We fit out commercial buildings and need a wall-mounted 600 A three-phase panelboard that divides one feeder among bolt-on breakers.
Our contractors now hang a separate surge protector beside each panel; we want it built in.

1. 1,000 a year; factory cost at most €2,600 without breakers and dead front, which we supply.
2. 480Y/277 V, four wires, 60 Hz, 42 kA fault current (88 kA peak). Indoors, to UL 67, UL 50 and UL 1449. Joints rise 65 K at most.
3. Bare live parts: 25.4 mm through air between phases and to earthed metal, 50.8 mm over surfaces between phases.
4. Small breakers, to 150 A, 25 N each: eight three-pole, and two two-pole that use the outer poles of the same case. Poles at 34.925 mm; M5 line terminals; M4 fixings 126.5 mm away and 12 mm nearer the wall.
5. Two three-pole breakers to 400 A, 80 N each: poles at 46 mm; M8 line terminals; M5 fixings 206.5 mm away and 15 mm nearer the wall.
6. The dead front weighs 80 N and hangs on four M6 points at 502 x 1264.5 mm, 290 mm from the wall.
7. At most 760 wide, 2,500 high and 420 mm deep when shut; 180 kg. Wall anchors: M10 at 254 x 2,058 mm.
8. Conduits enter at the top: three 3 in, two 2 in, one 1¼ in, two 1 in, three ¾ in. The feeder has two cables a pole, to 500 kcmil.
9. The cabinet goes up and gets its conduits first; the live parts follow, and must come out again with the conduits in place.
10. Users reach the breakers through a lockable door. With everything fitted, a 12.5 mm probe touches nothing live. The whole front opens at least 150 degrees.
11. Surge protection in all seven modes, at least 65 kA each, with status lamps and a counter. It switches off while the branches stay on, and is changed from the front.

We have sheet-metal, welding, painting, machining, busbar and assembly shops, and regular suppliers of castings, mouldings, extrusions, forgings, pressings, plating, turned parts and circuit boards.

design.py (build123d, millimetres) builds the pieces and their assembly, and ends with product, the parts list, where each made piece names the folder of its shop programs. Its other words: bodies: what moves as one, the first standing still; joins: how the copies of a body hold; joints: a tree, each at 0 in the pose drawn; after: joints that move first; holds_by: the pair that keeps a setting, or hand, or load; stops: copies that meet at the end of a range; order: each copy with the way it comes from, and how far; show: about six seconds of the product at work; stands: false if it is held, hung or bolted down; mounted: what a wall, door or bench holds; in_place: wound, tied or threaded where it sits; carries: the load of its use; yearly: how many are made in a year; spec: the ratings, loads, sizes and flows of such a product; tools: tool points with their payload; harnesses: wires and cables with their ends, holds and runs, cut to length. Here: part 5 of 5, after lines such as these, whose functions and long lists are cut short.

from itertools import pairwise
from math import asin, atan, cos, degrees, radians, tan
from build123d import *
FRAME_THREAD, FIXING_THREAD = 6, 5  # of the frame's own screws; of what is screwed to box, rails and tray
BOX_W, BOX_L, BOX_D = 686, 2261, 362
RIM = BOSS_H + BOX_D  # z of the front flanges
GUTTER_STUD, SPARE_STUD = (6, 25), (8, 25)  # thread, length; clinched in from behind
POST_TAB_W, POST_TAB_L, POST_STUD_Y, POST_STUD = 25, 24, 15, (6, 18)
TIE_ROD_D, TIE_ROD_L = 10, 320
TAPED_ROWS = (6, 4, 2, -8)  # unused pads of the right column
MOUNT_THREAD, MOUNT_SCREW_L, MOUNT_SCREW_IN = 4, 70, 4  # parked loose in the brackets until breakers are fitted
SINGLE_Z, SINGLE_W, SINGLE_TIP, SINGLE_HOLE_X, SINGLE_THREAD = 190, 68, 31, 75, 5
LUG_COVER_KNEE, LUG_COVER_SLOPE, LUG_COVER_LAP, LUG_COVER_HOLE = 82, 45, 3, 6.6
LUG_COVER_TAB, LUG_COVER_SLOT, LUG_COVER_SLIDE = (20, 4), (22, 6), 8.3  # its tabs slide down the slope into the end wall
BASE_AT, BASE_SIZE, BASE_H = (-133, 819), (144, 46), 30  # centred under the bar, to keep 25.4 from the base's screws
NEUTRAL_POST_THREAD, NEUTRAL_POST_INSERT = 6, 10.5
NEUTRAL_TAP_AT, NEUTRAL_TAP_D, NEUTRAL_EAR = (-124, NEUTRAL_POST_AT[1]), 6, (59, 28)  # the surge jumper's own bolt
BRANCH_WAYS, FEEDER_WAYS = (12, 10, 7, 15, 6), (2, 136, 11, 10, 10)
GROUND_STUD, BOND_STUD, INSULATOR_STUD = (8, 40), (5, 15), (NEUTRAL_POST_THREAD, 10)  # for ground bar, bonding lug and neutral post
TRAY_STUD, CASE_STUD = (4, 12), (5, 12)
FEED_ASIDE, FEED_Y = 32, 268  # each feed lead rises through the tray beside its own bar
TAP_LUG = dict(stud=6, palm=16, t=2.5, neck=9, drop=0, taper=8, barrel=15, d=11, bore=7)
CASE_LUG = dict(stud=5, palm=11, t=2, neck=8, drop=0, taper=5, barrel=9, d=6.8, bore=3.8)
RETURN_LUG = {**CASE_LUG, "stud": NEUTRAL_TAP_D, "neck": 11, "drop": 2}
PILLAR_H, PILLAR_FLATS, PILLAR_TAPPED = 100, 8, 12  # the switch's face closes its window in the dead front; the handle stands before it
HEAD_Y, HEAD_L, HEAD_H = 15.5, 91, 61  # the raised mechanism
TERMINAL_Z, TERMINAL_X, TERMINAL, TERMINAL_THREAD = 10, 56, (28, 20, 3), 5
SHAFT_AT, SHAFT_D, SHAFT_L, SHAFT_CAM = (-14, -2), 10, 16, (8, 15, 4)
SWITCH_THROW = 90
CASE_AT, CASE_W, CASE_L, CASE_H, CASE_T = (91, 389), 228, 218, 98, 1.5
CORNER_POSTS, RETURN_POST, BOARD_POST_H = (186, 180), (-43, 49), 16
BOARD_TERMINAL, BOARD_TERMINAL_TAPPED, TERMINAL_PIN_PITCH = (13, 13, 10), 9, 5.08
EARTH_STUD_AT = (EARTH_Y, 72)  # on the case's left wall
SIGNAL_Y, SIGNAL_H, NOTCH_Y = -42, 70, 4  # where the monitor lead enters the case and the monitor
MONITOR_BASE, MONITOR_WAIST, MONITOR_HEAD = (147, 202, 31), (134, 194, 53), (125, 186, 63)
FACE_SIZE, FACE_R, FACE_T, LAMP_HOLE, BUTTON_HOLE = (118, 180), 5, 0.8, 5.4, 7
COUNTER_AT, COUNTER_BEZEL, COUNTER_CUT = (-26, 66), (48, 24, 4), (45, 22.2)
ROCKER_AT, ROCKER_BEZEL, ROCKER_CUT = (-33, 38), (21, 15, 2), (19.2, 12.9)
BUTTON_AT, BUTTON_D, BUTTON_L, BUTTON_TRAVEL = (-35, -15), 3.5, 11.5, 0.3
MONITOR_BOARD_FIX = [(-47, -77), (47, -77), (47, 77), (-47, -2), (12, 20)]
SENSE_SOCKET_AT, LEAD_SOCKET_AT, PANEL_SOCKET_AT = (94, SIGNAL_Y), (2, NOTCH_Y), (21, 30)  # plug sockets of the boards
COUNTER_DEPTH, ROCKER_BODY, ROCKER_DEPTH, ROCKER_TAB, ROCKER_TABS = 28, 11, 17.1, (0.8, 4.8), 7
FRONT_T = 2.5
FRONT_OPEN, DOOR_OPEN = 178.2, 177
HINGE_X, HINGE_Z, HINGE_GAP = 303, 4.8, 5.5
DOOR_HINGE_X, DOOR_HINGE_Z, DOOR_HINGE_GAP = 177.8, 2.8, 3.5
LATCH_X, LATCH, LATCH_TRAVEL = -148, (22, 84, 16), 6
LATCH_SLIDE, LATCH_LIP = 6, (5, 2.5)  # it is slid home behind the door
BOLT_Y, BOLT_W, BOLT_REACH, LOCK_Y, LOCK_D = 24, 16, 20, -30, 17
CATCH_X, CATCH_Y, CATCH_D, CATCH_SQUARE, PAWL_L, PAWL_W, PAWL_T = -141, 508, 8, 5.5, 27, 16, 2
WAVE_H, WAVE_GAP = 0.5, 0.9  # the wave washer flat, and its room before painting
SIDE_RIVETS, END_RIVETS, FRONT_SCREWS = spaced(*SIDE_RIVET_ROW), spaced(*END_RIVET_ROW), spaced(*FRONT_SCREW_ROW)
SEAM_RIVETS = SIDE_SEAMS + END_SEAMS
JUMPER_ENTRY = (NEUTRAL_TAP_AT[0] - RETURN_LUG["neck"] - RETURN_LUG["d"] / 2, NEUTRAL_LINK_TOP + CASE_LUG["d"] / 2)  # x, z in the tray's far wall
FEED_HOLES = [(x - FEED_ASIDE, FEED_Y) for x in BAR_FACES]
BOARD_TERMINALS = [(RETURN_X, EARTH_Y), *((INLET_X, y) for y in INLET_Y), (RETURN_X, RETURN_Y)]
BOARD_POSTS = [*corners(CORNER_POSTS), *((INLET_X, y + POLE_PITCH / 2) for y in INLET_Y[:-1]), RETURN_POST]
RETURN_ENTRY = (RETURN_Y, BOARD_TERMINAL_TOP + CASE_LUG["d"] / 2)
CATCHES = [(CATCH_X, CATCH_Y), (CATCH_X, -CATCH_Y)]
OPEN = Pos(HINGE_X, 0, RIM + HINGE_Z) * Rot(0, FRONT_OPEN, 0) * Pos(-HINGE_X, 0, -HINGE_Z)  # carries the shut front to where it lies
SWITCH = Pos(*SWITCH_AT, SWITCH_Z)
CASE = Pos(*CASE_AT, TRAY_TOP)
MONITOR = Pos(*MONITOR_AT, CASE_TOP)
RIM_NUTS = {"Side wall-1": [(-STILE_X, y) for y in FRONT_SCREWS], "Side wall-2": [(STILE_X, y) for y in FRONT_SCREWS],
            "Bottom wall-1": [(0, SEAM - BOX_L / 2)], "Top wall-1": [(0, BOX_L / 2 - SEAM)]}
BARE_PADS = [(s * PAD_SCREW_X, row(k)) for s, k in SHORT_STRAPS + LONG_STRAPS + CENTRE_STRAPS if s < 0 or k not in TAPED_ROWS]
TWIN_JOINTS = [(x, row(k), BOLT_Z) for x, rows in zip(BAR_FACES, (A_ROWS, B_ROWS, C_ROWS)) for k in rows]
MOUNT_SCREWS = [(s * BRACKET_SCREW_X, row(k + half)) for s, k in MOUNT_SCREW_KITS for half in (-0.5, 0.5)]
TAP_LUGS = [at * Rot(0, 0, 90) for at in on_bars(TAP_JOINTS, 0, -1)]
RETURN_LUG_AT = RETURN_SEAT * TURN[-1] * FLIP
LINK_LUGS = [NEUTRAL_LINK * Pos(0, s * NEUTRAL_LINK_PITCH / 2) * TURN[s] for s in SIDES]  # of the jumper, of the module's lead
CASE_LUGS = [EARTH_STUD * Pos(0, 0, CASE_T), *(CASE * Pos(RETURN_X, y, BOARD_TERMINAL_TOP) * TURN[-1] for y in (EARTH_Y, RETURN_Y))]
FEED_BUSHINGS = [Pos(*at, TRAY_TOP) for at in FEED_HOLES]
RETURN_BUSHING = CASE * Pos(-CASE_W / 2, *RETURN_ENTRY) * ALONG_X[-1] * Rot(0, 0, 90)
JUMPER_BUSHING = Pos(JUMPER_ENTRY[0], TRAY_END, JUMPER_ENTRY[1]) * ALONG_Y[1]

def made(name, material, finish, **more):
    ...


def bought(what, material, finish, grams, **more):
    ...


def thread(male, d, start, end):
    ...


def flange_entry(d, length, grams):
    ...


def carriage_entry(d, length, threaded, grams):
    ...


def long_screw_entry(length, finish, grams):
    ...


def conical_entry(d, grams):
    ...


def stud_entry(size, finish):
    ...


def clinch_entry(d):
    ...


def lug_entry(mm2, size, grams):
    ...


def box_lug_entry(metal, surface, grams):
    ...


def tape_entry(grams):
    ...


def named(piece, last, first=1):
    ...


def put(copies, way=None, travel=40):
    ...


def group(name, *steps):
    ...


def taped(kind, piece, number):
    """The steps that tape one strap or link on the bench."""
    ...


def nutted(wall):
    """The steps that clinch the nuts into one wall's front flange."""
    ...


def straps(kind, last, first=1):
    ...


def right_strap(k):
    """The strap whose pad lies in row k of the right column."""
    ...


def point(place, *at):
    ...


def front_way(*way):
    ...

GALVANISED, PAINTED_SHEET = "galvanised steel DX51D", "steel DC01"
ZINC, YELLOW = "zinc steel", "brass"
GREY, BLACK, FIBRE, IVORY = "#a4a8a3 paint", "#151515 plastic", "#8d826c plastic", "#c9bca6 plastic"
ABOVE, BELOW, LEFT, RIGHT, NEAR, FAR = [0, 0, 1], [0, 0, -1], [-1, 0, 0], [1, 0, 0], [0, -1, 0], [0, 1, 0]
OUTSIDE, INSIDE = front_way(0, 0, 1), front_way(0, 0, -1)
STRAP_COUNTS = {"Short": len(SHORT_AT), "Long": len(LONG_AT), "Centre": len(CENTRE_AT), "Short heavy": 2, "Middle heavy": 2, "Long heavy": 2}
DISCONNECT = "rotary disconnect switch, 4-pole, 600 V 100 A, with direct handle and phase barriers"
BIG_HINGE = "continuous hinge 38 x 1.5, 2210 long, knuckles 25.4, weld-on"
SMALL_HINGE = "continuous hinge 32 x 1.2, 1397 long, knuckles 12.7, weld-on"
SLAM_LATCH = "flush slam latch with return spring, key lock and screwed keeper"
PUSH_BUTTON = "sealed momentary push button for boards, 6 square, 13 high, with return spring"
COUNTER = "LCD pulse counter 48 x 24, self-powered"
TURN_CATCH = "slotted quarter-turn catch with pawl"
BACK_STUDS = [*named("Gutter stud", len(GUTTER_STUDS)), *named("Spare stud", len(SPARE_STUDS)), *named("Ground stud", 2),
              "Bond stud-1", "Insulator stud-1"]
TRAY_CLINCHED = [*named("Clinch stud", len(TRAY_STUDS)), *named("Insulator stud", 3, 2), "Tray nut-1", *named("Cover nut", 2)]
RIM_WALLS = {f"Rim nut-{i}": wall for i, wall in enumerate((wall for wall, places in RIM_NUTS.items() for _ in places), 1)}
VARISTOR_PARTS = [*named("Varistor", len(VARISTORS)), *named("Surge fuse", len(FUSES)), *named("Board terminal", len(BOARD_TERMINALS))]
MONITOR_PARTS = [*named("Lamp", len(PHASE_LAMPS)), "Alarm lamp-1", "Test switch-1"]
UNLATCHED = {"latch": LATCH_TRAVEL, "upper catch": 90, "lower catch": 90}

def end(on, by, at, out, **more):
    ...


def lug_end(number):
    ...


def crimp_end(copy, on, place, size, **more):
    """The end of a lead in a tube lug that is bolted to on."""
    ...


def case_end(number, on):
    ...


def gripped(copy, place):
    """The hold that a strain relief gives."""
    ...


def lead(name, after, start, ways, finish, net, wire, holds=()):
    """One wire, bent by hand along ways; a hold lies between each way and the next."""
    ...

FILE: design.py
def feed_lead(i):
    """From a line lug of the disconnect, round its loop, under the switch and down through the tray to the bar of phase i."""
    lug, (x, y), run = lug_end(4 - i), FEED_HOLES[i], FEED_RUNS[i]
    ring = crimp_end(f"Tap lug-{i + 1}", f"Phase bar-{i + 1}", TAP_LUGS[i], TAP_LUG)
    loop = Bezier(tuple(lug["at"]), *FEED_LOOPS[i])
    over = [*([round(v, 1) for v in loop @ (n / 20)] for n in range(2, 21)), *run, (x, y, run[-1][2])]
    under = [(x, y, FEED_DIP), point(Pos(*ring["at"]), 0, FEED_STRAIGHT, 0)]
    return lead(f"Feed {PHASES[i]}", "Tap lug-3", lug, [over, under], ring, PHASES[i], "35 mm2 600 V black",
                [gripped(f"Feed bushing-{i + 1}", FEED_BUSHINGS[i])])


PHASES = ("L1", "L2", "L3")
IDLE_AMPS = 0.1  # the leads are sized for surges; feeds and links bear half a cycle of 42 kA
FEED_LOOPS = [[(-325, 400, 245), (-315, 338, 155), (-215, 338, 160)],  # control points
              [(-310, 372, 243), (-300, 354, 168), (-215, 353, 168)],
              [(-290, 335, 243), (-280, 316, 172), (-215, 318, 174)]]
FEED_RUNS = [[(-165, 338, 160)], [(-150, 353, 164), (-75, 285, 160)], [(-165, 318, 174), (-50, FEED_Y, 174)]]
FEED_DIP, FEED_STRAIGHT = 90, 14  # under the tray: the lowest knee, and the straight behind the lug
# a lug beyond a strain relief is crimped on once its lead is through the hole
RETURN_END = crimp_end("Return lug-1", "Neutral bar-1", RETURN_LUG_AT, RETURN_LUG, after="Return lug-1", fitted_in_place=True)
MODULE_END = crimp_end("Link lug-2", "Neutral link-1", LINK_LUGS[1], CASE_LUG, after="Link lug-2", fitted_in_place=True)
JUMPER_END = crimp_end("Link lug-1", "Neutral link-1", LINK_LUGS[0], CASE_LUG)
JUMPER_WAYS = [[(JUMPER_ENTRY[0], lug["at"][1], JUMPER_ENTRY[1])] for lug in (JUMPER_END, RETURN_END)]  # a bend on each side of the wall
FREE_LENGTHS = {"Feed L1": (377, 103), "Feed L2": (417, 103), "Feed L3": (465, 103), "Earth lead": (38,), "Neutral lead": (30, 57),
                "Neutral jumper": (85, 157)}
SIGNALS = {"+12V": "red", "GND": "black", "SURGE": "blue", "OK_A": "brown", "OK_B": "orange", "OK_C": "yellow"}  # in the order of the pins
PANEL_NETS = ("ALARM", "HORN", "COUNT", "GND")
PANEL_WIRES = (("switch.1", "white"), ("switch.2", "violet"), ("counter.1", "blue"), ("counter.2", "black"))
FACE_Z = MONITOR_HEAD[2] + FACE_T

# Supply: the feeder, 480Y/277 V, 60 Hz, 600 A, protected upstream, clamps in the main lugs, the neutral lug and the ground bar.
# Branch breakers take their current from the straps. The only load in the panel is the surge protector:
#   bars A, B, C - Feed leads - disconnect - load links - surge fuses - varistors; Neutral lead and Earth lead return its surges
#   neutral: varistor board - Neutral lead - neutral link on the tray - Neutral jumper, which stays in the panel - neutral bar
#   a spent module is changed whole, from the front and on the tray: three load bolts, its screw on the neutral link, four nuts on its feet
#   earth: varistor board - Earth lead - case - tray - rails - box; the lug on the tray takes the installer's own earth wire
#   front and door carry nothing live, and are bonded by their welded steel hinges and the stile's bare underside
#   12 V, 0.1 A: an isolated module on the varistor board, fused by itself ahead of the surge fuses; any one phase keeps it alive
#   varistor board - Monitor lead (12 V, the state of each phase's cut-offs, surge pulses) - monitor board with lamps, horn and test button
#   monitor board - Panel leads - alarm switch (silences the horn) and surge counter
HARNESSES = [
    *(feed_lead(i) for i in range(3)),
    lead("Earth lead", "Case lug-1", case_end(2, "Board terminal-1"),
         [[point(CASE_LUGS[0], EARTH_STUD_AT[1] - RETURN_ENTRY[1], 0, CASE_LUG["d"] / 2)]], case_end(1, "Surge case-1"), "PE", "10 mm2 600 V green"),
    lead("Neutral lead", "Case lug-1", case_end(3, "Board terminal-5"), [[], []], MODULE_END, "N", "10 mm2 600 V grey",
         [gripped("Lead bushing-1", RETURN_BUSHING)]),
    lead("Neutral jumper", "Link lug-1", JUMPER_END, JUMPER_WAYS, RETURN_END, "N", "10 mm2 600 V grey", [gripped("Lead bushing-2", JUMPER_BUSHING)]),
    {"name": "Monitor lead", "after": "Monitor screw-1",
     "ends": {"monitor": {"board": "Monitor board-1", "ref": "J1"},
              "sense": {"board": "Varistor board-1", "ref": "J6", "fitted_in_place": True}},
     "holds": {"notch": {"by": "glue", "on": "Monitor housing-1", "at": point(MONITOR, MONITOR_BASE[0] / 2 - 1, NOTCH_Y, 7), "along": RIGHT}},  # silicone
     "runs": [{"via": ["monitor", 100, point(MONITOR, LEAD_SOCKET_AT[0] + 8, NOTCH_Y, 14), "notch"], "cover": "spiral"},
              {"via": ["notch", 135, point(MONITOR, 93, -12, -4),
                       point(CASE, CASE_W / 2 + 8, SIGNAL_Y + 2, SIGNAL_H + 2), point(CASE, CASE_W / 2, SIGNAL_Y, SIGNAL_H),
                       point(CASE, SENSE_SOCKET_AT[0] + 3, SIGNAL_Y, SIGNAL_H - 10), "sense"], "cover": "spiral"}],
     "wires": [[net, f"monitor.{pin}", f"sense.{pin}", f"AWG24 {colour}", 0.1] for pin, (net, colour) in enumerate(SIGNALS.items(), 1)]},
    {"name": "Panel leads", "after": "Monitor screw-1",
     "ends": {"board": {"board": "Monitor board-1", "ref": "J2"},
              "switch": end("Alarm switch-1", "solder", point(MONITOR, *ROCKER_AT, FACE_Z - ROCKER_DEPTH), BELOW, row=RIGHT, pitch=ROCKER_TABS),
              "counter": end("Surge counter-1", "screw", point(MONITOR, *COUNTER_AT, FACE_Z - COUNTER_DEPTH), BELOW, row=RIGHT, pitch=5)},
     "runs": [["board", 75, "switch"], ["board", 80, "counter"]],
     "wires": [[net, f"board.{pin}", to, f"AWG24 {colour}", 0.05] for pin, (net, (to, colour)) in enumerate(zip(PANEL_NETS, PANEL_WIRES), 1)]},
]

product = {
    "name": "Bolt-on three-phase panelboard, 600 A, with surge protector",
    "yearly": 1000,
    "pieces": {
        **made("Back", GALVANISED, ZINC), **made("Side wall", GALVANISED, ZINC),
        **made("Top wall", GALVANISED, ZINC), **made("Bottom wall", GALVANISED, ZINC),
        **made("Shoulder stud", "mild steel S235", "copper", set=True),
        **made("Cross support", GALVANISED, ZINC), **made("Rail", GALVANISED, ZINC), **made("Post", GALVANISED, ZINC),
        **made("Twin bracket", GALVANISED, ZINC), **made("Single bracket", GALVANISED, ZINC), **made("Bracket leg", GALVANISED, ZINC),
        **made("Bottom barrier", "vulcanised fibre", FIBRE), **made("Top barrier", "vulcanised fibre", FIBRE),
        **made("Bus shield", "vulcanised fibre", FIBRE, flexible=True),
        **made("Phase bar", "copper ETP", "copper"), **made("Bus insulator", "BMC", IVORY),
        **made("Left spacer", "BMC", IVORY), **made("Middle spacer", "BMC", IVORY),
        **made("Right spacer", "BMC", IVORY), **made("Bolt sleeve", "filament-wound GRP", IVORY),
        **made("Short strap", "copper ETP", "copper"), **made("Long strap", "copper ETP", "copper"),
        **made("Centre strap", "copper ETP", "copper"), **made("Short heavy strap", "copper ETP", "silver"),
        **made("Middle heavy strap", "copper ETP", "silver"), **made("Long heavy strap", "copper ETP", "silver"),
        **made("Lug brace", "GPO-3 laminate", "red plastic"), **made("Load link", "copper ETP", "tin"), **made("Case foot", GALVANISED, ZINC),
        **made("Lug shroud", "PC V0", "clear"), **made("Lug cover", "PC V0", "clear"), **made("Neutral link", "copper ETP", "tin"),
        **made("Main lug", "aluminium 6061-T6", "aluminium"), **made("Neutral lug", "aluminium 6061-T6", "aluminium"),
        **made("Neutral bar", "aluminium 6101-T6", "aluminium"), **made("Neutral block", "aluminium 6061-T6", "aluminium"),
        **made("Ground bar", "aluminium 6061-T6", "aluminium"), **made("Neutral base", "BMC", BLACK),
        **made("Surge tray", GALVANISED, ZINC), **made("Tray liner", "PP V0", BLACK, flexible=True),
        **made("Lug barrier", "PP V0", BLACK, flexible=True), **made("Neutral sheet", "PP V0", BLACK),
        **made("Pillar sleeve", "filament-wound GRP", IVORY), **made("Surge case", GALVANISED, ZINC), **made("Surge lid", GALVANISED, ZINC),
        **made("Monitor housing", "PC-ABS V0", BLACK), **made("Monitor face", "PC", "#2459a8 plastic"),
        **made("Varistor board", "FR4", "green plastic"), **made("Monitor board", "FR4", "green plastic"),
        **made("Front", PAINTED_SHEET, GREY), **made("Hinge stile", PAINTED_SHEET, GREY), **made("Door", PAINTED_SHEET, GREY),
        **made("Side stop", PAINTED_SHEET, GREY), **made("End stop", PAINTED_SHEET, GREY), **made("Rest clip", PAINTED_SHEET, GREY),
        **made("Vent hood", PAINTED_SHEET, GREY), **made("Vent baffle", PAINTED_SHEET, GREY),
        **made("Directory card", "card", "#ebe6de plastic"),

        "Seam rivet": {"bought": "RIVET 4x4", "finish": ZINC}, "Corner rivet": {"bought": "RIVET 4x4", "finish": ZINC},
        "Case rivet": {"bought": "RIVET 4x3", "finish": ZINC},
        "Gutter stud": stud_entry(GUTTER_STUD, "copper"), "Spare stud": stud_entry(SPARE_STUD, "copper"), "Post stud": stud_entry(POST_STUD, ZINC),
        "Wing nut": bought("wing nut, American form, M10, span 36, steel", "mild steel", YELLOW, 11, threads=[thread(False, 10, (0, 0, 0), (0, 0, 6.5))]),
        "Stud washer": conical_entry(10, 6.5), "Tie washer": conical_entry(10, 6.5), "Lug washer": conical_entry(12, 12),
        "Strap washer": conical_entry(6, 1.4), "Tap washer": conical_entry(6, 1.4), "Insulator washer": conical_entry(6, 1.4),
        "Neutral washer": conical_entry(8, 3.1), "Neutral lug washer": conical_entry(10, 6.5), "Brace washer": conical_entry(8, 3.1),
        "Pad washer": conical_entry(5, 0.7), "Load washer": conical_entry(5, 0.7), "Earth washer": conical_entry(5, 0.7),
        "Heavy washer": conical_entry(8, 3.1), "Terminal washer": conical_entry(8, 3.1), "Ground washer": conical_entry(8, 3.1),
        "Base washer": conical_entry(5, 0.7), "Bond washer": conical_entry(5, 0.7), "Inlet washer": conical_entry(5, 0.7),
        "Case washer": conical_entry(4, 0.4), "Pawl washer": conical_entry(4, 0.4),
        "Rim nut": clinch_entry(FIXING_THREAD), "Base nut": clinch_entry(FIXING_THREAD), "Tray nut": clinch_entry(FIXING_THREAD),
        "Rail nut": clinch_entry(FRAME_THREAD), "Ear nut": clinch_entry(FRAME_THREAD), "Bracket nut": clinch_entry(SINGLE_THREAD),
        "Ground stud": stud_entry(GROUND_STUD, ZINC), "Bond stud": stud_entry(BOND_STUD, ZINC), "Insulator stud": stud_entry(INSULATOR_STUD, ZINC),
        "Rail screw": flange_entry(6, 10, 7.1), "Post screw": flange_entry(6, 12, 7.5), "Barrier screw": {"bought": "ISO7045 M6x10"},
        "Bracket screw": flange_entry(5, 10, 4.2), "Tray screw": flange_entry(5, 10, 4.2), "Stile screw": flange_entry(5, 10, 4.2),
        "Box lug bolt": flange_entry(5, 10, 4.2), "Load bolt": {"bought": "ISO4017 M5x10"},
        "Base bolt": {"bought": "ISO4017 M8x30"}, "Neutral bolt": {"bought": "ISO4017 M8x25"}, "Insulator bolt": {"bought": "ISO4017 M6x18"},
        "Return bolt": carriage_entry(NEUTRAL_TAP_D, 20, 15, 6.9), "Return washer": conical_entry(6, 1.4), "Return nut": {"bought": "ISO4032 M6"},
        "Link bolt": {"bought": "ISO4017 M6x16"}, "Link screw": {"bought": "ISO7045 M5x10"}, "Link washer": conical_entry(5, 0.7),
        "Cover nut": clinch_entry(FIXING_THREAD), "Cover screw": {"bought": "ISO7045 M5x10"}, "Cover washer": {"bought": "ISO7089 M5"},
        "Strap bolt": carriage_entry(6, 30, 18, 8.7), "Tap bolt": carriage_entry(6, 20, 15, 6.9), "Heavy bolt": carriage_entry(8, 30, 22, 17),
        "Neutral lug bolt": carriage_entry(10, 35, 26, 29), "Neutral lug nut": {"bought": "ISO4032 M10"}, "Brace bolt": {"bought": "ISO4017 M8x25"},
        "Tie rod": {"bought": f"ROD M{TIE_ROD_D}x{TIE_ROD_L}"}, "Tie nut": {"bought": "ISO4032 M10"},
        "Lug bolt": {"bought": "ISO4017 M12x45"}, "Bar washer": {"bought": "ISO7089 M12"}, "Lug nut": {"bought": "ISO4032 M12"},
        "Strap nut": {"bought": "ISO4032 M6", "finish": YELLOW}, "Tap nut": {"bought": "ISO4032 M6"},
        "Heavy nut": {"bought": "ISO4032 M8"}, "Case nut": {"bought": "ISO4032 M4"}, "Ground nut": {"bought": "ISO4032 M8"},
        "Terminal bolt": {"bought": "ISO4017 M8x20", "finish": YELLOW}, "Bond nut": {"bought": "ISO4032 M5"},
        "Mounting screw": long_screw_entry(MOUNT_SCREW_L, YELLOW, 6.5), "Mounting washer": {"bought": "ISO7089 M4", "finish": YELLOW},
        "Pad screw": {"bought": "ISO7045 M5x10", "finish": YELLOW}, "Pawl screw": {"bought": "ISO7045 M4x6", "finish": YELLOW},
        "Base screw": {"bought": "ISO7045 M5x16"}, "Board screw": {"bought": "ISO7045 M4x8"}, "Inlet screw": {"bought": "ISO7045 M5x10"},
        "Short pillar screw": {"bought": "ISO7045 M4x35"}, "Long pillar screw": long_screw_entry(65, ZINC, 6),
        "Cable screw": {"bought": "ISO4026 M20x30", "finish": ZINC}, "Large wire screw": {"bought": "ISO4026 M12x16", "finish": ZINC},
        "Medium wire screw": {"bought": "ISO4026 M10x16", "finish": ZINC}, "Small wire screw": {"bought": "ISO4026 M6x12", "finish": ZINC},
        "Ground wire screw": {"bought": "ISO4026 M6x12", "finish": ZINC}, "Ground cable screw": {"bought": "ISO4026 M10x16", "finish": ZINC},
        "Box lug screw": {"bought": "ISO4026 M8x12", "finish": ZINC},
        "Push rivet": bought("nylon push-in rivet for a 4 mm hole, grip 2.8", "PA6", BLACK, 0.15),
        "Shroud rivet": bought("nylon push-in rivet for a 4 mm hole, grip 4.8", "PA6", BLACK, 0.18),
        "Lid screw": {"bought": "TAPPING 3.5x9.5"}, "Housing screw": {"bought": "TAPPING 3.5x25"},
        "Monitor screw": {"bought": "TAPPING 2.9x9.5"}, "Keeper screw": {"bought": "TAPPING 2.9x9.5", "finish": "blackened steel"},
        "Clinch stud": stud_entry(TRAY_STUD, ZINC), "Earth stud": stud_entry(CASE_STUD, ZINC), "Earth nut": {"bought": "ISO4032 M5"},
        "Board standoff": {"bought": f"STANDOFF M4x{BOARD_POST_H}"},
        "Short tape": tape_entry(3), "Long tape": tape_entry(5), "Centre tape": tape_entry(3), "Pad tape": tape_entry(0.7),
        "Short heavy tape": tape_entry(9), "Middle heavy tape": tape_entry(13), "Long heavy tape": tape_entry(17), "Link tape": tape_entry(3),
        "Terminal boot": bought("insulating boot for a 20 mm busbar joint, 600 V", "PVC", BLACK, 5, flexible=True),
        "Neutral insulator": bought("busbar insulator 30 high M6", "BMC with brass inserts", "red plastic", 33.4,
                                    threads=[thread(False, NEUTRAL_POST_THREAD, (0, 0, BASE_H), (0, 0, BASE_H - NEUTRAL_POST_INSERT)),
                                             thread(False, NEUTRAL_POST_THREAD, (0, 0, 0), (0, 0, NEUTRAL_POST_INSERT))]),
        "Box lug": box_lug_entry("aluminium", "tinned", 14), "Tray lug": box_lug_entry("copper", "bare", 45),
        "Tap lug": lug_entry(35, TAP_LUG, 12), "Return lug": lug_entry(10, RETURN_LUG, 5), "Case lug": lug_entry(10, CASE_LUG, 3.8),
        "Link lug": lug_entry(10, CASE_LUG, 3.8),
        "Pillar": bought(f"hexagon standoff M4 x {PILLAR_H}, female-female, 8 across flats", "aluminium", "aluminium", 14,
                         threads=[thread(False, 4, (0, 0, 0), (0, 0, PILLAR_TAPPED)), thread(False, 4, (0, 0, PILLAR_H), (0, 0, PILLAR_H - PILLAR_TAPPED))]),
        "Feed bushing": bought("strain relief bushing, hole 15.9 x 14.3, 2 mm panel, round cord 9.2", "PA6", BLACK, 2.9),
        "Lead bushing": bought("strain relief bushing, hole 12 x 10.8, 2 mm panel, round cord 6", "PA6", BLACK, 1.56),
        "Case grommet": bought("rubber grommet for a 10 mm hole, 10 x 7, 1.5 mm panel", "rubber", "black rubber", 0.68, flexible=True),
        "Link grommet": bought("rubber grommet for a 25 mm hole, 25 x 18, 1.5 mm panel", "rubber", "black rubber", 2.6, flexible=True),
        "Disconnect body": bought(DISCONNECT, "BMC", "#ece4c8 plastic", 950),
        "Disconnect handle": bought(DISCONNECT, "PA6-GF30", "#83868a plastic", 25),
        "Disconnect terminal": bought(DISCONNECT, "copper", "copper", 15, threads=[thread(False, 5, (0, 0, 0), (0, 0, -TERMINAL[2]))]),
        "Phase barrier": bought(DISCONNECT, "PC V0", BLACK, 4),
        "Varistor": bought("metal oxide varistor 34 mm, 320 V, 40 kA, with flat tabs, thermal cut-off and monitor pin", "ceramic", "#2b4f9e plastic", 40),
        "Surge fuse": bought("surge-rated fuse 20.6 x 57.2 with solder tabs, 600 V, passes 100 kA 8/20, breaks 200 kA", "ceramic", IVORY, 50),
        "Board terminal": bought("solder power terminal for boards, 13 x 13, six pins, M5, 120 A", "brass", "tin", 13,
                                 threads=[thread(False, TERMINAL_THREAD, (0, 0, BOARD_TERMINAL[2]), (0, 0, BOARD_TERMINAL[2] - BOARD_TERMINAL_TAPPED))]),
        "Surge counter": bought(COUNTER, "ABS", BLACK, 34), "Counter display": bought(COUNTER, "glass", "#9aa08e plastic", 1.2),
        "Alarm switch": {"bought": "SWITCH rocker", "finish": BLACK},
        "Lamp": {"bought": "LED 5", "finish": "green plastic"}, "Alarm lamp": {"bought": "LED 5", "finish": "red plastic"},
        "Test switch": bought(PUSH_BUTTON, "PA6", BLACK, 0.25), "Test button": bought(PUSH_BUTTON, "acetal (POM)", BLACK, 0.1),
        "Stile leaf": bought(BIG_HINGE, "mild steel", GREY, 1400), "Front leaf": bought(BIG_HINGE, "mild steel", GREY, 750),
        "Jamb leaf": bought(SMALL_HINGE, "mild steel", GREY, 390), "Door leaf": bought(SMALL_HINGE, "mild steel", GREY, 280),
        "Latch housing": bought(SLAM_LATCH, "PA6", BLACK, 30), "Latch bolt": bought(SLAM_LATCH, "PA6", BLACK, 4),
        "Lock plug": bought(SLAM_LATCH, "zinc", "chrome", 30), "Latch keeper": bought(SLAM_LATCH, "PA6", BLACK, 2),
        "Catch stud": bought(TURN_CATCH, "mild steel", YELLOW, 6, threads=[thread(False, 4, (0, 0, -PAWL_T), (0, 0, FRONT_T + WAVE_GAP))]),
        "Catch pawl": bought(TURN_CATCH, "mild steel", YELLOW, 8), "Wave washer": {"bought": "DIN137 M8"},
        "Directory pocket": bought("self-adhesive clear vinyl pocket 110 x 202", "PVC", "clear", 18, flexible=True),
    },
    "bodies": {
        "box": ["Back-1"],
        "front": ["Front-1", "Front leaf-1", "Jamb leaf-1", "Side stop-1", *named("End stop", 2), *named("Vent hood", 2),
                  *named("Vent baffle", 2), *named("Rest clip", 2)],
        "door": ["Door-1", "Door leaf-1", "Latch housing-1", "Latch keeper-1", "Keeper screw-1", "Directory pocket-1", "Directory card-1",
                 *named("Wave washer", 2)],
        "latch bolt": ["Latch bolt-1"],
        "lock plug": ["Lock plug-1"],
        "upper catch": ["Catch stud-1", "Catch pawl-1", "Pawl washer-1", "Pawl screw-1"],
        "lower catch": ["Catch stud-2", "Catch pawl-2", "Pawl washer-2", "Pawl screw-2"],
        "handle": ["Disconnect handle-1"],
        "test button": ["Test button-1"],
    },
    "joins": [
        *([stud, "Back-1", "stake"] for stud in named("Shoulder stud", 4)),
        # each press is a clinch: the sheet flows into the fastener's groove and ribs
        *([part, "Back-1", "press"] for part in (*BACK_STUDS, *named("Base nut", 2))),
        *([nut, wall, "press"] for nut, wall in RIM_WALLS.items()),
        *([f"{kind} nut-{n + 1}", f"{piece}-{n // count + 1}", "press"]
          for kind, piece, count in (("Rail", "Cross support", 4), ("Ear", "Cross support", 6), ("Bracket", "Single bracket", 2)) for n in range(2 * count)),
        *([f"Post stud-{i}", f"Post-{i}", "press"] for i in range(1, 5)),
        *([f"Bracket leg-{i}", f"Single bracket-{i}", "weld"] for i in (1, 2)),  # all welds are spot welds
        *([foot, "Surge case-1", "weld"] for foot in named("Case foot", 4)),
        *([piece, "Front-1", "weld"] for piece in ("Front leaf-1", "Jamb leaf-1", "Side stop-1", *named("End stop", 2), *named("Vent hood", 2),
                                                   *named("Vent baffle", 2), *named("Rest clip", 2))),
        ["Stile leaf-1", "Hinge stile-1", "weld"], ["Door leaf-1", "Door-1", "weld"],
        *([f"{kind} tape-{i + 1}", f"{kind} strap-{i + 1}", "glue"] for kind, count in STRAP_COUNTS.items() for i in range(count)),
        *([f"Pad tape-{i + 1}", right_strap(k), "glue"] for i, k in enumerate(TAPED_ROWS)),
        *(["Bus shield-1", rail, "snap"] for rail in named("Rail", 2)),
        *([part, "Surge tray-1", "press"] for part in TRAY_CLINCHED),
        *([post, "Surge case-1", "press"] for post in (*named("Board standoff", len(BOARD_POSTS)), "Earth stud-1")),
        *([part, "Surge tray-1", "snap"] for part in (*named("Feed bushing", 3), "Lead bushing-2", *named("Push rivet", 4))),
        *([rivet, wall, "snap"] for rivet in named("Shroud rivet", 2) for wall in ("Lug shroud-1", "Surge tray-1")),
        *([part, "Surge case-1", "snap"] for part in (*named("Link grommet", 3), "Lead bushing-1", "Case grommet-1")),
        *([f"Link tape-{i}", f"Load link-{i}", "glue"] for i in (1, 2, 3)),
        *([f"Terminal boot-{i}", f"Disconnect terminal-{5 + i}", "snap"] for i in (1, 2, 3)),
        *([part, "Varistor board-1", "solder"] for part in VARISTOR_PARTS),
        *([part, "Monitor board-1", "solder"] for part in MONITOR_PARTS),
        ["Monitor face-1", "Monitor housing-1", "glue"],
        ["Surge counter-1", "Monitor housing-1", "snap"], ["Alarm switch-1", "Monitor housing-1", "snap"],
        ["Latch housing-1", "Door-1", "snap"], ["Directory pocket-1", "Door-1", "glue"], ["Directory card-1", "Directory pocket-1", "rests"],
    ],
    "joints": [
        {"name": "front", "type": "hinge", "on": "box", "moves": "front", "at": [HINGE_X, 0, RIM + HINGE_Z], "axis": FAR,
         "range": [-FRONT_OPEN, 0], "holds_by": "hand"},
        {"name": "door", "type": "hinge", "on": "front", "moves": "door", "at": point(OPEN, DOOR_HINGE_X, 0, DOOR_HINGE_Z), "axis": FAR,
         "range": [0, DOOR_OPEN], "after": {"front": -FRONT_OPEN, **UNLATCHED}, "holds_by": "hand"},
        # latch, lock, disconnect and test button are returned or held by springs within their bought units
        {"name": "latch", "type": "slide", "on": "door", "moves": "latch bolt", "at": point(OPEN, LATCH_X, BOLT_Y, 0), "axis": front_way(1, 0, 0),
         "range": [0, LATCH_TRAVEL], "holds_by": ["Latch housing-1", "Latch bolt-1"]},
        {"name": "lock", "type": "hinge", "on": "door", "moves": "lock plug", "at": point(OPEN, LATCH_X, LOCK_Y, 0), "axis": OUTSIDE,
         "range": [0, 90], "holds_by": ["Latch housing-1", "Lock plug-1"]},
        *({"name": name, "type": "hinge", "on": "door", "moves": name, "at": point(OPEN, *CATCHES[i], 0), "axis": OUTSIDE,
           "holds_by": [f"Wave washer-{i + 1}", f"Catch stud-{i + 1}"]} for i, name in enumerate(("upper catch", "lower catch"))),
        {"name": "disconnect", "type": "hinge", "on": "box", "moves": "handle", "at": point(SWITCH, *SHAFT_AT, HEAD_H), "axis": BELOW,
         "range": [0, SWITCH_THROW], "holds_by": ["Disconnect body-1", "Disconnect handle-1"]},
        {"name": "test", "type": "slide", "on": "box", "moves": "test button", "at": point(MONITOR, *BUTTON_AT, MONITOR_HEAD[2]), "axis": BELOW,
         "range": [0, BUTTON_TRAVEL], "holds_by": ["Test switch-1", "Test button-1"]},
    ],
    "stops": [
        {"joint": "front", "at": -FRONT_OPEN, "between": ["Front-1", "Side wall-1"]},
        {"joint": "front", "at": 0, "between": ["Front-1", "Stile screw-4"]},  # it meets all seven heads
        {"joint": "door", "at": 0, "between": ["Door-1", "Side stop-1"]},
        {"joint": "door", "at": DOOR_OPEN, "between": ["Door-1", "Stile leaf-1"]},
        *({"joint": "latch", "at": at, "between": ["Latch bolt-1", "Latch housing-1"]} for at in (0, LATCH_TRAVEL)),
        *({"joint": "lock", "at": at, "between": ["Lock plug-1", "Latch housing-1"]} for at in (0, 90)),
        *({"joint": "disconnect", "at": at, "between": ["Disconnect handle-1", "Disconnect body-1"]} for at in (0, SWITCH_THROW)),
        *({"joint": "test", "at": at, "between": ["Test button-1", "Test switch-1"]} for at in (0, BUTTON_TRAVEL)),
    ],
    "order": [
        # box: the corners are riveted first, and the walls then find their place in the slots of the back
        put("Back-1"), put([*BACK_STUDS, *named("Base nut", 2)], BELOW), put(named("Shoulder stud", 4), ABOVE), *(nutted(wall) for wall in RIM_NUTS),
        put(["@top wall-1", "@bottom wall-1"], ABOVE), put("@side wall-1", LEFT), put("@side wall-2", RIGHT),
        put(named("Corner rivet", 4), LEFT), put(named("Corner rivet", 8, 5), RIGHT), put(named("Seam rivet", len(SEAM_RIVETS)), BELOW),
        # neutral and earth
        group("neutral", put("Neutral bar-1"), put(["Neutral block-1", "Neutral lug-1"], ABOVE), put(named("Neutral washer", 4, 2), BELOW),
              put([*named("Neutral bolt", 3), *named("Neutral lug bolt", 2), "Return bolt-1"], BELOW), put(named("Neutral lug washer", 2), ABOVE, 60),
              put(named("Neutral lug nut", 2), ABOVE, 60), put("Neutral base-1", BELOW), put("Neutral washer-1", BELOW), put("Base bolt-1", BELOW, 60),
              put([*named("Large wire screw", 4), *named("Medium wire screw", 5), *named("Small wire screw", 7), *named("Cable screw", 8, 7)], ABOVE, 60)),
        put("Neutral sheet-1", ABOVE, 400), put("Neutral insulator-1", ABOVE, 400), put(["Ground bar-1", "Box lug-5"], ABOVE, 400),
        put([*named("Ground washer", 2), "Bond washer-1"], ABOVE, 400),
        put([*named("Ground nut", 2), "Bond nut-1", "Box lug screw-5"], ABOVE, 400),
        put([*named("Ground wire screw", BRANCH_WAYS[0]), *named("Ground cable screw", FEEDER_WAYS[0])], ABOVE, 400),
        # the neutral bar is delivered with the interior, and goes in just before it
        put("@neutral", ABOVE, 400), put([*named("Base washer", 2), "Insulator washer-1"], ABOVE, 400),
        put([*named("Base screw", 2), "Insulator bolt-1"], ABOVE, 400),
        # bus: the left rail lies on its side with the tie rods upright; the stacks go on them, the right rail last, and the nuts clamp them
        group("bus", put("Rail-1"), put(named("Tie rod", 5), LEFT, 330), put(named("Tie washer", 5), LEFT, 100), put(named("Tie nut", 5), LEFT, 100),
              put(named("Bolt sleeve", 5), RIGHT, 330), put(named("Left spacer", 5), RIGHT, 330), put(named("Bus insulator", 5), RIGHT, 330),
              put("Phase bar-1", RIGHT, 250), put(named("Bus insulator", 10, 6), RIGHT, 250),
              put(named("Middle spacer", 5), RIGHT, 250), put(named("Bus insulator", 15, 11), RIGHT, 250), put("Phase bar-2", RIGHT, 250),
              put(named("Bus insulator", 20, 16), RIGHT, 250), put(named("Middle spacer", 10, 6), RIGHT, 250),
              put(named("Bus insulator", 25, 21), RIGHT, 250), put("Phase bar-3", RIGHT, 250),
              put(named("Bus insulator", 30, 26), RIGHT, 250), put(named("Right spacer", 5), RIGHT, 250),
              put("Rail-2", RIGHT), put(named("Tie washer", 10, 6), RIGHT, 100), put(named("Tie nut", 10, 6), RIGHT, 100)),
        *(taped(kind, f"{kind} strap", i + 1) for kind, count in STRAP_COUNTS.items() for i in range(count)),
        *(taped("Link", "Load link", i) for i in (1, 2, 3)),
        *(group(f"single bracket {i}", put(f"Single bracket-{i}"), put(named("Bracket nut", 2 * i, 2 * i - 1), BELOW),
                put(f"Bracket leg-{i}", BELOW, 100)) for i in (1, 2)),
        *(group(f"cross support {i}", put(f"Cross support-{i}"), put(named("Rail nut", 4 * i, 4 * i - 3), BELOW),
                put(named("Ear nut", 6 * i, 6 * i - 5), inward)) for i, inward in ((1, FAR), (2, NEAR))),
        *(group(f"post {i}", put(f"Post-{i}"), put(f"Post stud-{i}", BELOW)) for i in range(1, 5)),
        # surge assembly; each strain relief is closed round its lead before it is snapped in
        group("varistor board", put("Varistor board-1"), put(VARISTOR_PARTS, ABOVE)),
        group("monitor board", put("Monitor board-1"), put([*MONITOR_PARTS, "Test button-1"], ABOVE)),
        group("monitor", put("Monitor housing-1"), put("Monitor face-1", ABOVE), put(["Surge counter-1", "Counter display-1", "Alarm switch-1"], ABOVE),
              put("@monitor board", BELOW, 80), put(named("Monitor screw", len(MONITOR_BOARD_FIX)), BELOW, 80),
              put("Surge lid-1", BELOW), put(named("Housing screw", 4), BELOW)),
        group("module", put("Surge case-1"), put(named("Case foot", 2), LEFT), put(named("Case foot", 4, 3), RIGHT),
              put(named("Case rivet", 4), LEFT), put(named("Case rivet", 8, 5), RIGHT),
              put(named("Board standoff", len(BOARD_POSTS)), BELOW), put("Earth stud-1", LEFT),
              put([*named("Link grommet", 3), "Lead bushing-1"], LEFT), put("Case grommet-1", RIGHT, 80),
              put("@varistor board", ABOVE, 120), put(named("Board screw", len(BOARD_POSTS)), ABOVE, 120),
              put(straps("Link", 3), LEFT), put(named("Case lug", 3, 2), ABOVE, 120),
              *({"put": [part], "path": [[14, 0, 0], [0, 0, 120]]} for part in ("Case lug-1", "Earth washer-1", "Earth nut-1")),
              put(named("Inlet washer", len(BOARD_TERMINALS)), ABOVE, 120), put(named("Inlet screw", len(BOARD_TERMINALS)), ABOVE, 120),
              put("@monitor", ABOVE, 120), put(named("Lid screw", 2), NEAR), put(named("Lid screw", 4, 3), FAR),
              put(named("Lid screw", 8, 5), LEFT, 60), put(named("Lid screw", 12, 9), RIGHT)),

        group("surge", put("Surge tray-1"), put(TRAY_CLINCHED, BELOW, 80), put(named("Feed bushing", 3), ABOVE, 80),
              put("Tray liner-1", BELOW, 180), put(named("Push rivet", 2), NEAR), put(named("Push rivet", 4, 3), FAR),
              put([*named("Pillar", 4), *named("Neutral insulator", 3, 2)], ABOVE, 180), put(["Pillar sleeve-1", "Neutral link-1"], ABOVE, 180),
              put(named("Insulator washer", 3, 2), ABOVE, 180), put(named("Link bolt", 2), ABOVE, 180),
              put("Tray lug-1", ABOVE, 180), put(["Box lug bolt-5", "Box lug screw-6"], ABOVE, 180),
              put(["Disconnect body-1", "Disconnect handle-1", *named("Disconnect terminal", 8), *named("Phase barrier", 6)], ABOVE, 120),
              put([*named("Short pillar screw", 2), *named("Long pillar screw", 2)], ABOVE, 120), put(named("Box lug", 4), ABOVE, 180),
              put([*named("Box lug bolt", 4), *named("Box lug screw", 4)], ABOVE, 180)),
        # interior
        group("interior", put("@bus"), put(["@cross support 1", "@cross support 2"], BELOW), put(named("Rail screw", 8), ABOVE, 120),
              put([*named("Strap bolt", len(TWIN_JOINTS)), *named("Heavy bolt", 6), *named("Tap bolt", 3)], RIGHT, 32),
              {"put": straps("Short", 9, 6), "path": [[-26, 0, 0], [0, 0, 150]]},
              {"put": straps("Long", 9, 6), "path": [[-22, 0, 0], [0, -20, 0], [0, 0, 150]]},
              {"put": [*straps("Long", 5), *straps("Centre", 5)], "path": [[-26, 0, 0], [0, 0, 150]]},
              {"put": [*straps("Short", 5), *straps("Centre", 10, 6)], "path": [[-22, 0, 0], [0, 0, 150]]},
              {"put": [*straps("Short heavy", 2), *straps("Middle heavy", 2), *straps("Long heavy", 2)], "path": [[-24, 0, 0], [0, 0, 150]]},
              put([*named("Strap washer", len(TWIN_JOINTS)), *named("Heavy washer", 6)], LEFT, 20),
              put([*named("Strap nut", len(TWIN_JOINTS)), *named("Heavy nut", 6)], LEFT, 20),
              put(named("Pad washer", len(BARE_PADS)), ABOVE), put(named("Pad screw", len(BARE_PADS)), ABOVE),
              {"put": named("Pad tape", len(TAPED_ROWS)), "in_place": "wound"},
              put(named("Terminal washer", 6), ABOVE), put(named("Terminal bolt", 6), ABOVE),
              put(["Top barrier-1", "Bottom barrier-1", *(f"@post {i}" for i in range(1, 5))], ABOVE, 200),
              put([*named("Barrier screw", 2), *named("Post screw", 4)], NEAR), put([*named("Barrier screw", 4, 3), *named("Post screw", 8, 5)], FAR),
              put(named("Main lug", 3), ABOVE, 100), put(named("Bar washer", 6), LEFT, 20), *(put(named("Lug bolt", n, n - 1), LEFT, 46) for n in (6, 4, 2)),
              put(named("Lug washer", 6), RIGHT, 21), put(named("Lug nut", 6), RIGHT, 18), put(named("Cable screw", 6), ABOVE),
              put("Lug brace-1", FAR), put(named("Brace washer", 3), FAR), put(named("Brace bolt", 3), FAR),
              put([*named("Twin bracket", 10), "@single bracket 1", "@single bracket 2"], ABOVE, 120),
              {"put": named("Bracket screw", 10), "path": [[0, 0, 20], [60, 0, 0], [0, 0, 150]]},
              {"put": named("Bracket screw", 20, 11), "path": [[0, 0, 20], [-60, 0, 0], [0, 0, 150]]},
              {"put": named("Bracket screw", 24, 21), "path": [[0, 0, 20], [0, -46, 0], [0, 0, 150]]},
              put(named("Mounting washer", len(MOUNT_SCREWS)), ABOVE), put(named("Mounting screw", len(MOUNT_SCREWS)), ABOVE),
              put("@surge", ABOVE, 200), put(named("Tray screw", 4), ABOVE, 200),
              put(named("Tap lug", 3), LEFT, 20), put(named("Tap washer", 3), LEFT, 20), put(named("Tap nut", 3), LEFT, 20),
              put("Bus shield-1", ABOVE, 200),
              put("Lug barrier-1", ABOVE, 180), put("Lug shroud-1", FAR, 140), put([*named("Shroud rivet", 2), "Lead bushing-2"], FAR, 140),
              put("Link lug-1", ABOVE, 180), put("Link washer-1", ABOVE, 180), put("Link screw-1", ABOVE, 180)),
        put("@interior", ABOVE, 400), put(named("Stud washer", 4), ABOVE, 400), put(named("Wing nut", 4), ABOVE, 400),
        put("Return lug-1", ABOVE, 400), put("Return washer-1", ABOVE, 400), put("Return nut-1", ABOVE, 400),
        {"put": ["Lug cover-1"], "path": [point(Rot(-LUG_COVER_SLOPE, 0, 0), 0, -LUG_COVER_SLIDE, 0), [0, 0, 250]]},
        put(named("Cover washer", 2), ABOVE, 200), put(named("Cover screw", 2), ABOVE, 200),
        # the surge module goes in last and from the front, as its replacement does
        put("@module", ABOVE, 300), put([*named("Case washer", 4), *named("Load washer", 4)], ABOVE, 300),
        put([*named("Case nut", 4), *named("Load bolt", 4)], ABOVE, 300), put(named("Terminal boot", 3), ABOVE, 200),
        put("Link lug-2", ABOVE, 300), put("Link washer-2", ABOVE, 300), put("Link screw-2", ABOVE, 300),
        # front
        group("directory", put("Directory pocket-1"), put("Directory card-1", FAR, 150)),
        group("front", put("Front-1"), put([*named("End stop", 2), *named("Vent baffle", 2), *named("Rest clip", 2)], INSIDE), put("Side stop-1", INSIDE),
              put(named("Vent hood", 2), INSIDE, 60), put(["Jamb leaf-1", "Door leaf-1"], INSIDE), put("Door-1", OUTSIDE),
              put(["Front leaf-1", "Stile leaf-1"], LEFT), put("Hinge stile-1", RIGHT, 700),
              {"put": ["Latch housing-1", "Latch bolt-1", "Lock plug-1"], "path": [front_way(LATCH_SLIDE, 0, 0), front_way(0, 0, 40)]},
              put("Latch keeper-1", INSIDE), put("Keeper screw-1", INSIDE),
              put(named("Wave washer", 2), OUTSIDE), put(named("Catch stud", 2), OUTSIDE),
              put(named("Catch pawl", 2), INSIDE), put(named("Pawl washer", 2), INSIDE), put(named("Pawl screw", 2), INSIDE), put("@directory", INSIDE)),
        put("@front", ABOVE), put(named("Stile screw", len(FRONT_SCREWS)), ABOVE),  # laid on and screwed while shut, then opened
    ],
    "harnesses": HARNESSES,
    "show": [
        {"move": {"disconnect": SWITCH_THROW}, "seconds": 0.4},
        {"light": True, "seconds": 0.3},
        {"move": {"test": BUTTON_TRAVEL}, "seconds": 0.2},
        {"move": {"front": -FRONT_OPEN, "test": 0}, "seconds": 1.3},
        {"move": UNLATCHED, "seconds": 0.4},
        {"move": {"door": 120}, "seconds": 1},
        {"move": {"disconnect": 0}, "seconds": 0.4},
        {"light": False, "seconds": 0.2},
        {"move": {"door": 0}, "seconds": 0.8},
        {"move": {**dict.fromkeys(UNLATCHED, 0), "lock": 90}, "seconds": 0.4},
        {"move": {"front": 0}, "seconds": 1.1},
    ],
    "stands": False,
    "mounted": ["Back-1"],
    "carries": [{"on": named("Twin bracket", 10), "newtons": 250, "way": NEAR},  # upright: ten three-pole breakers of 150 A,
                {"on": named("Single bracket", 2), "newtons": 160, "way": NEAR},  # two of 400 A
                {"on": named("Post stud", 4), "newtons": 80, "way": NEAR}],  # and the dead front
    "spec": {
        "size": [None, BOX_L, None],
        "grams": 145000,
        "volts": 480, "amps": 600, "hz": 60, "ka": 42, "watts_lost": 110, "cooling": "AN",  # the loss is without breakers
        "ip": 20,
        "mates": [[bar, "NEMA pad 2"] for bar in named("Phase bar", 3)] + [["Main lug-2", "NEMA lug 2"]],
        "swap": {"pull": ABOVE, "grip": "Rail-1", "release": "wing nuts", "live": False, "tools": True},
    },
}
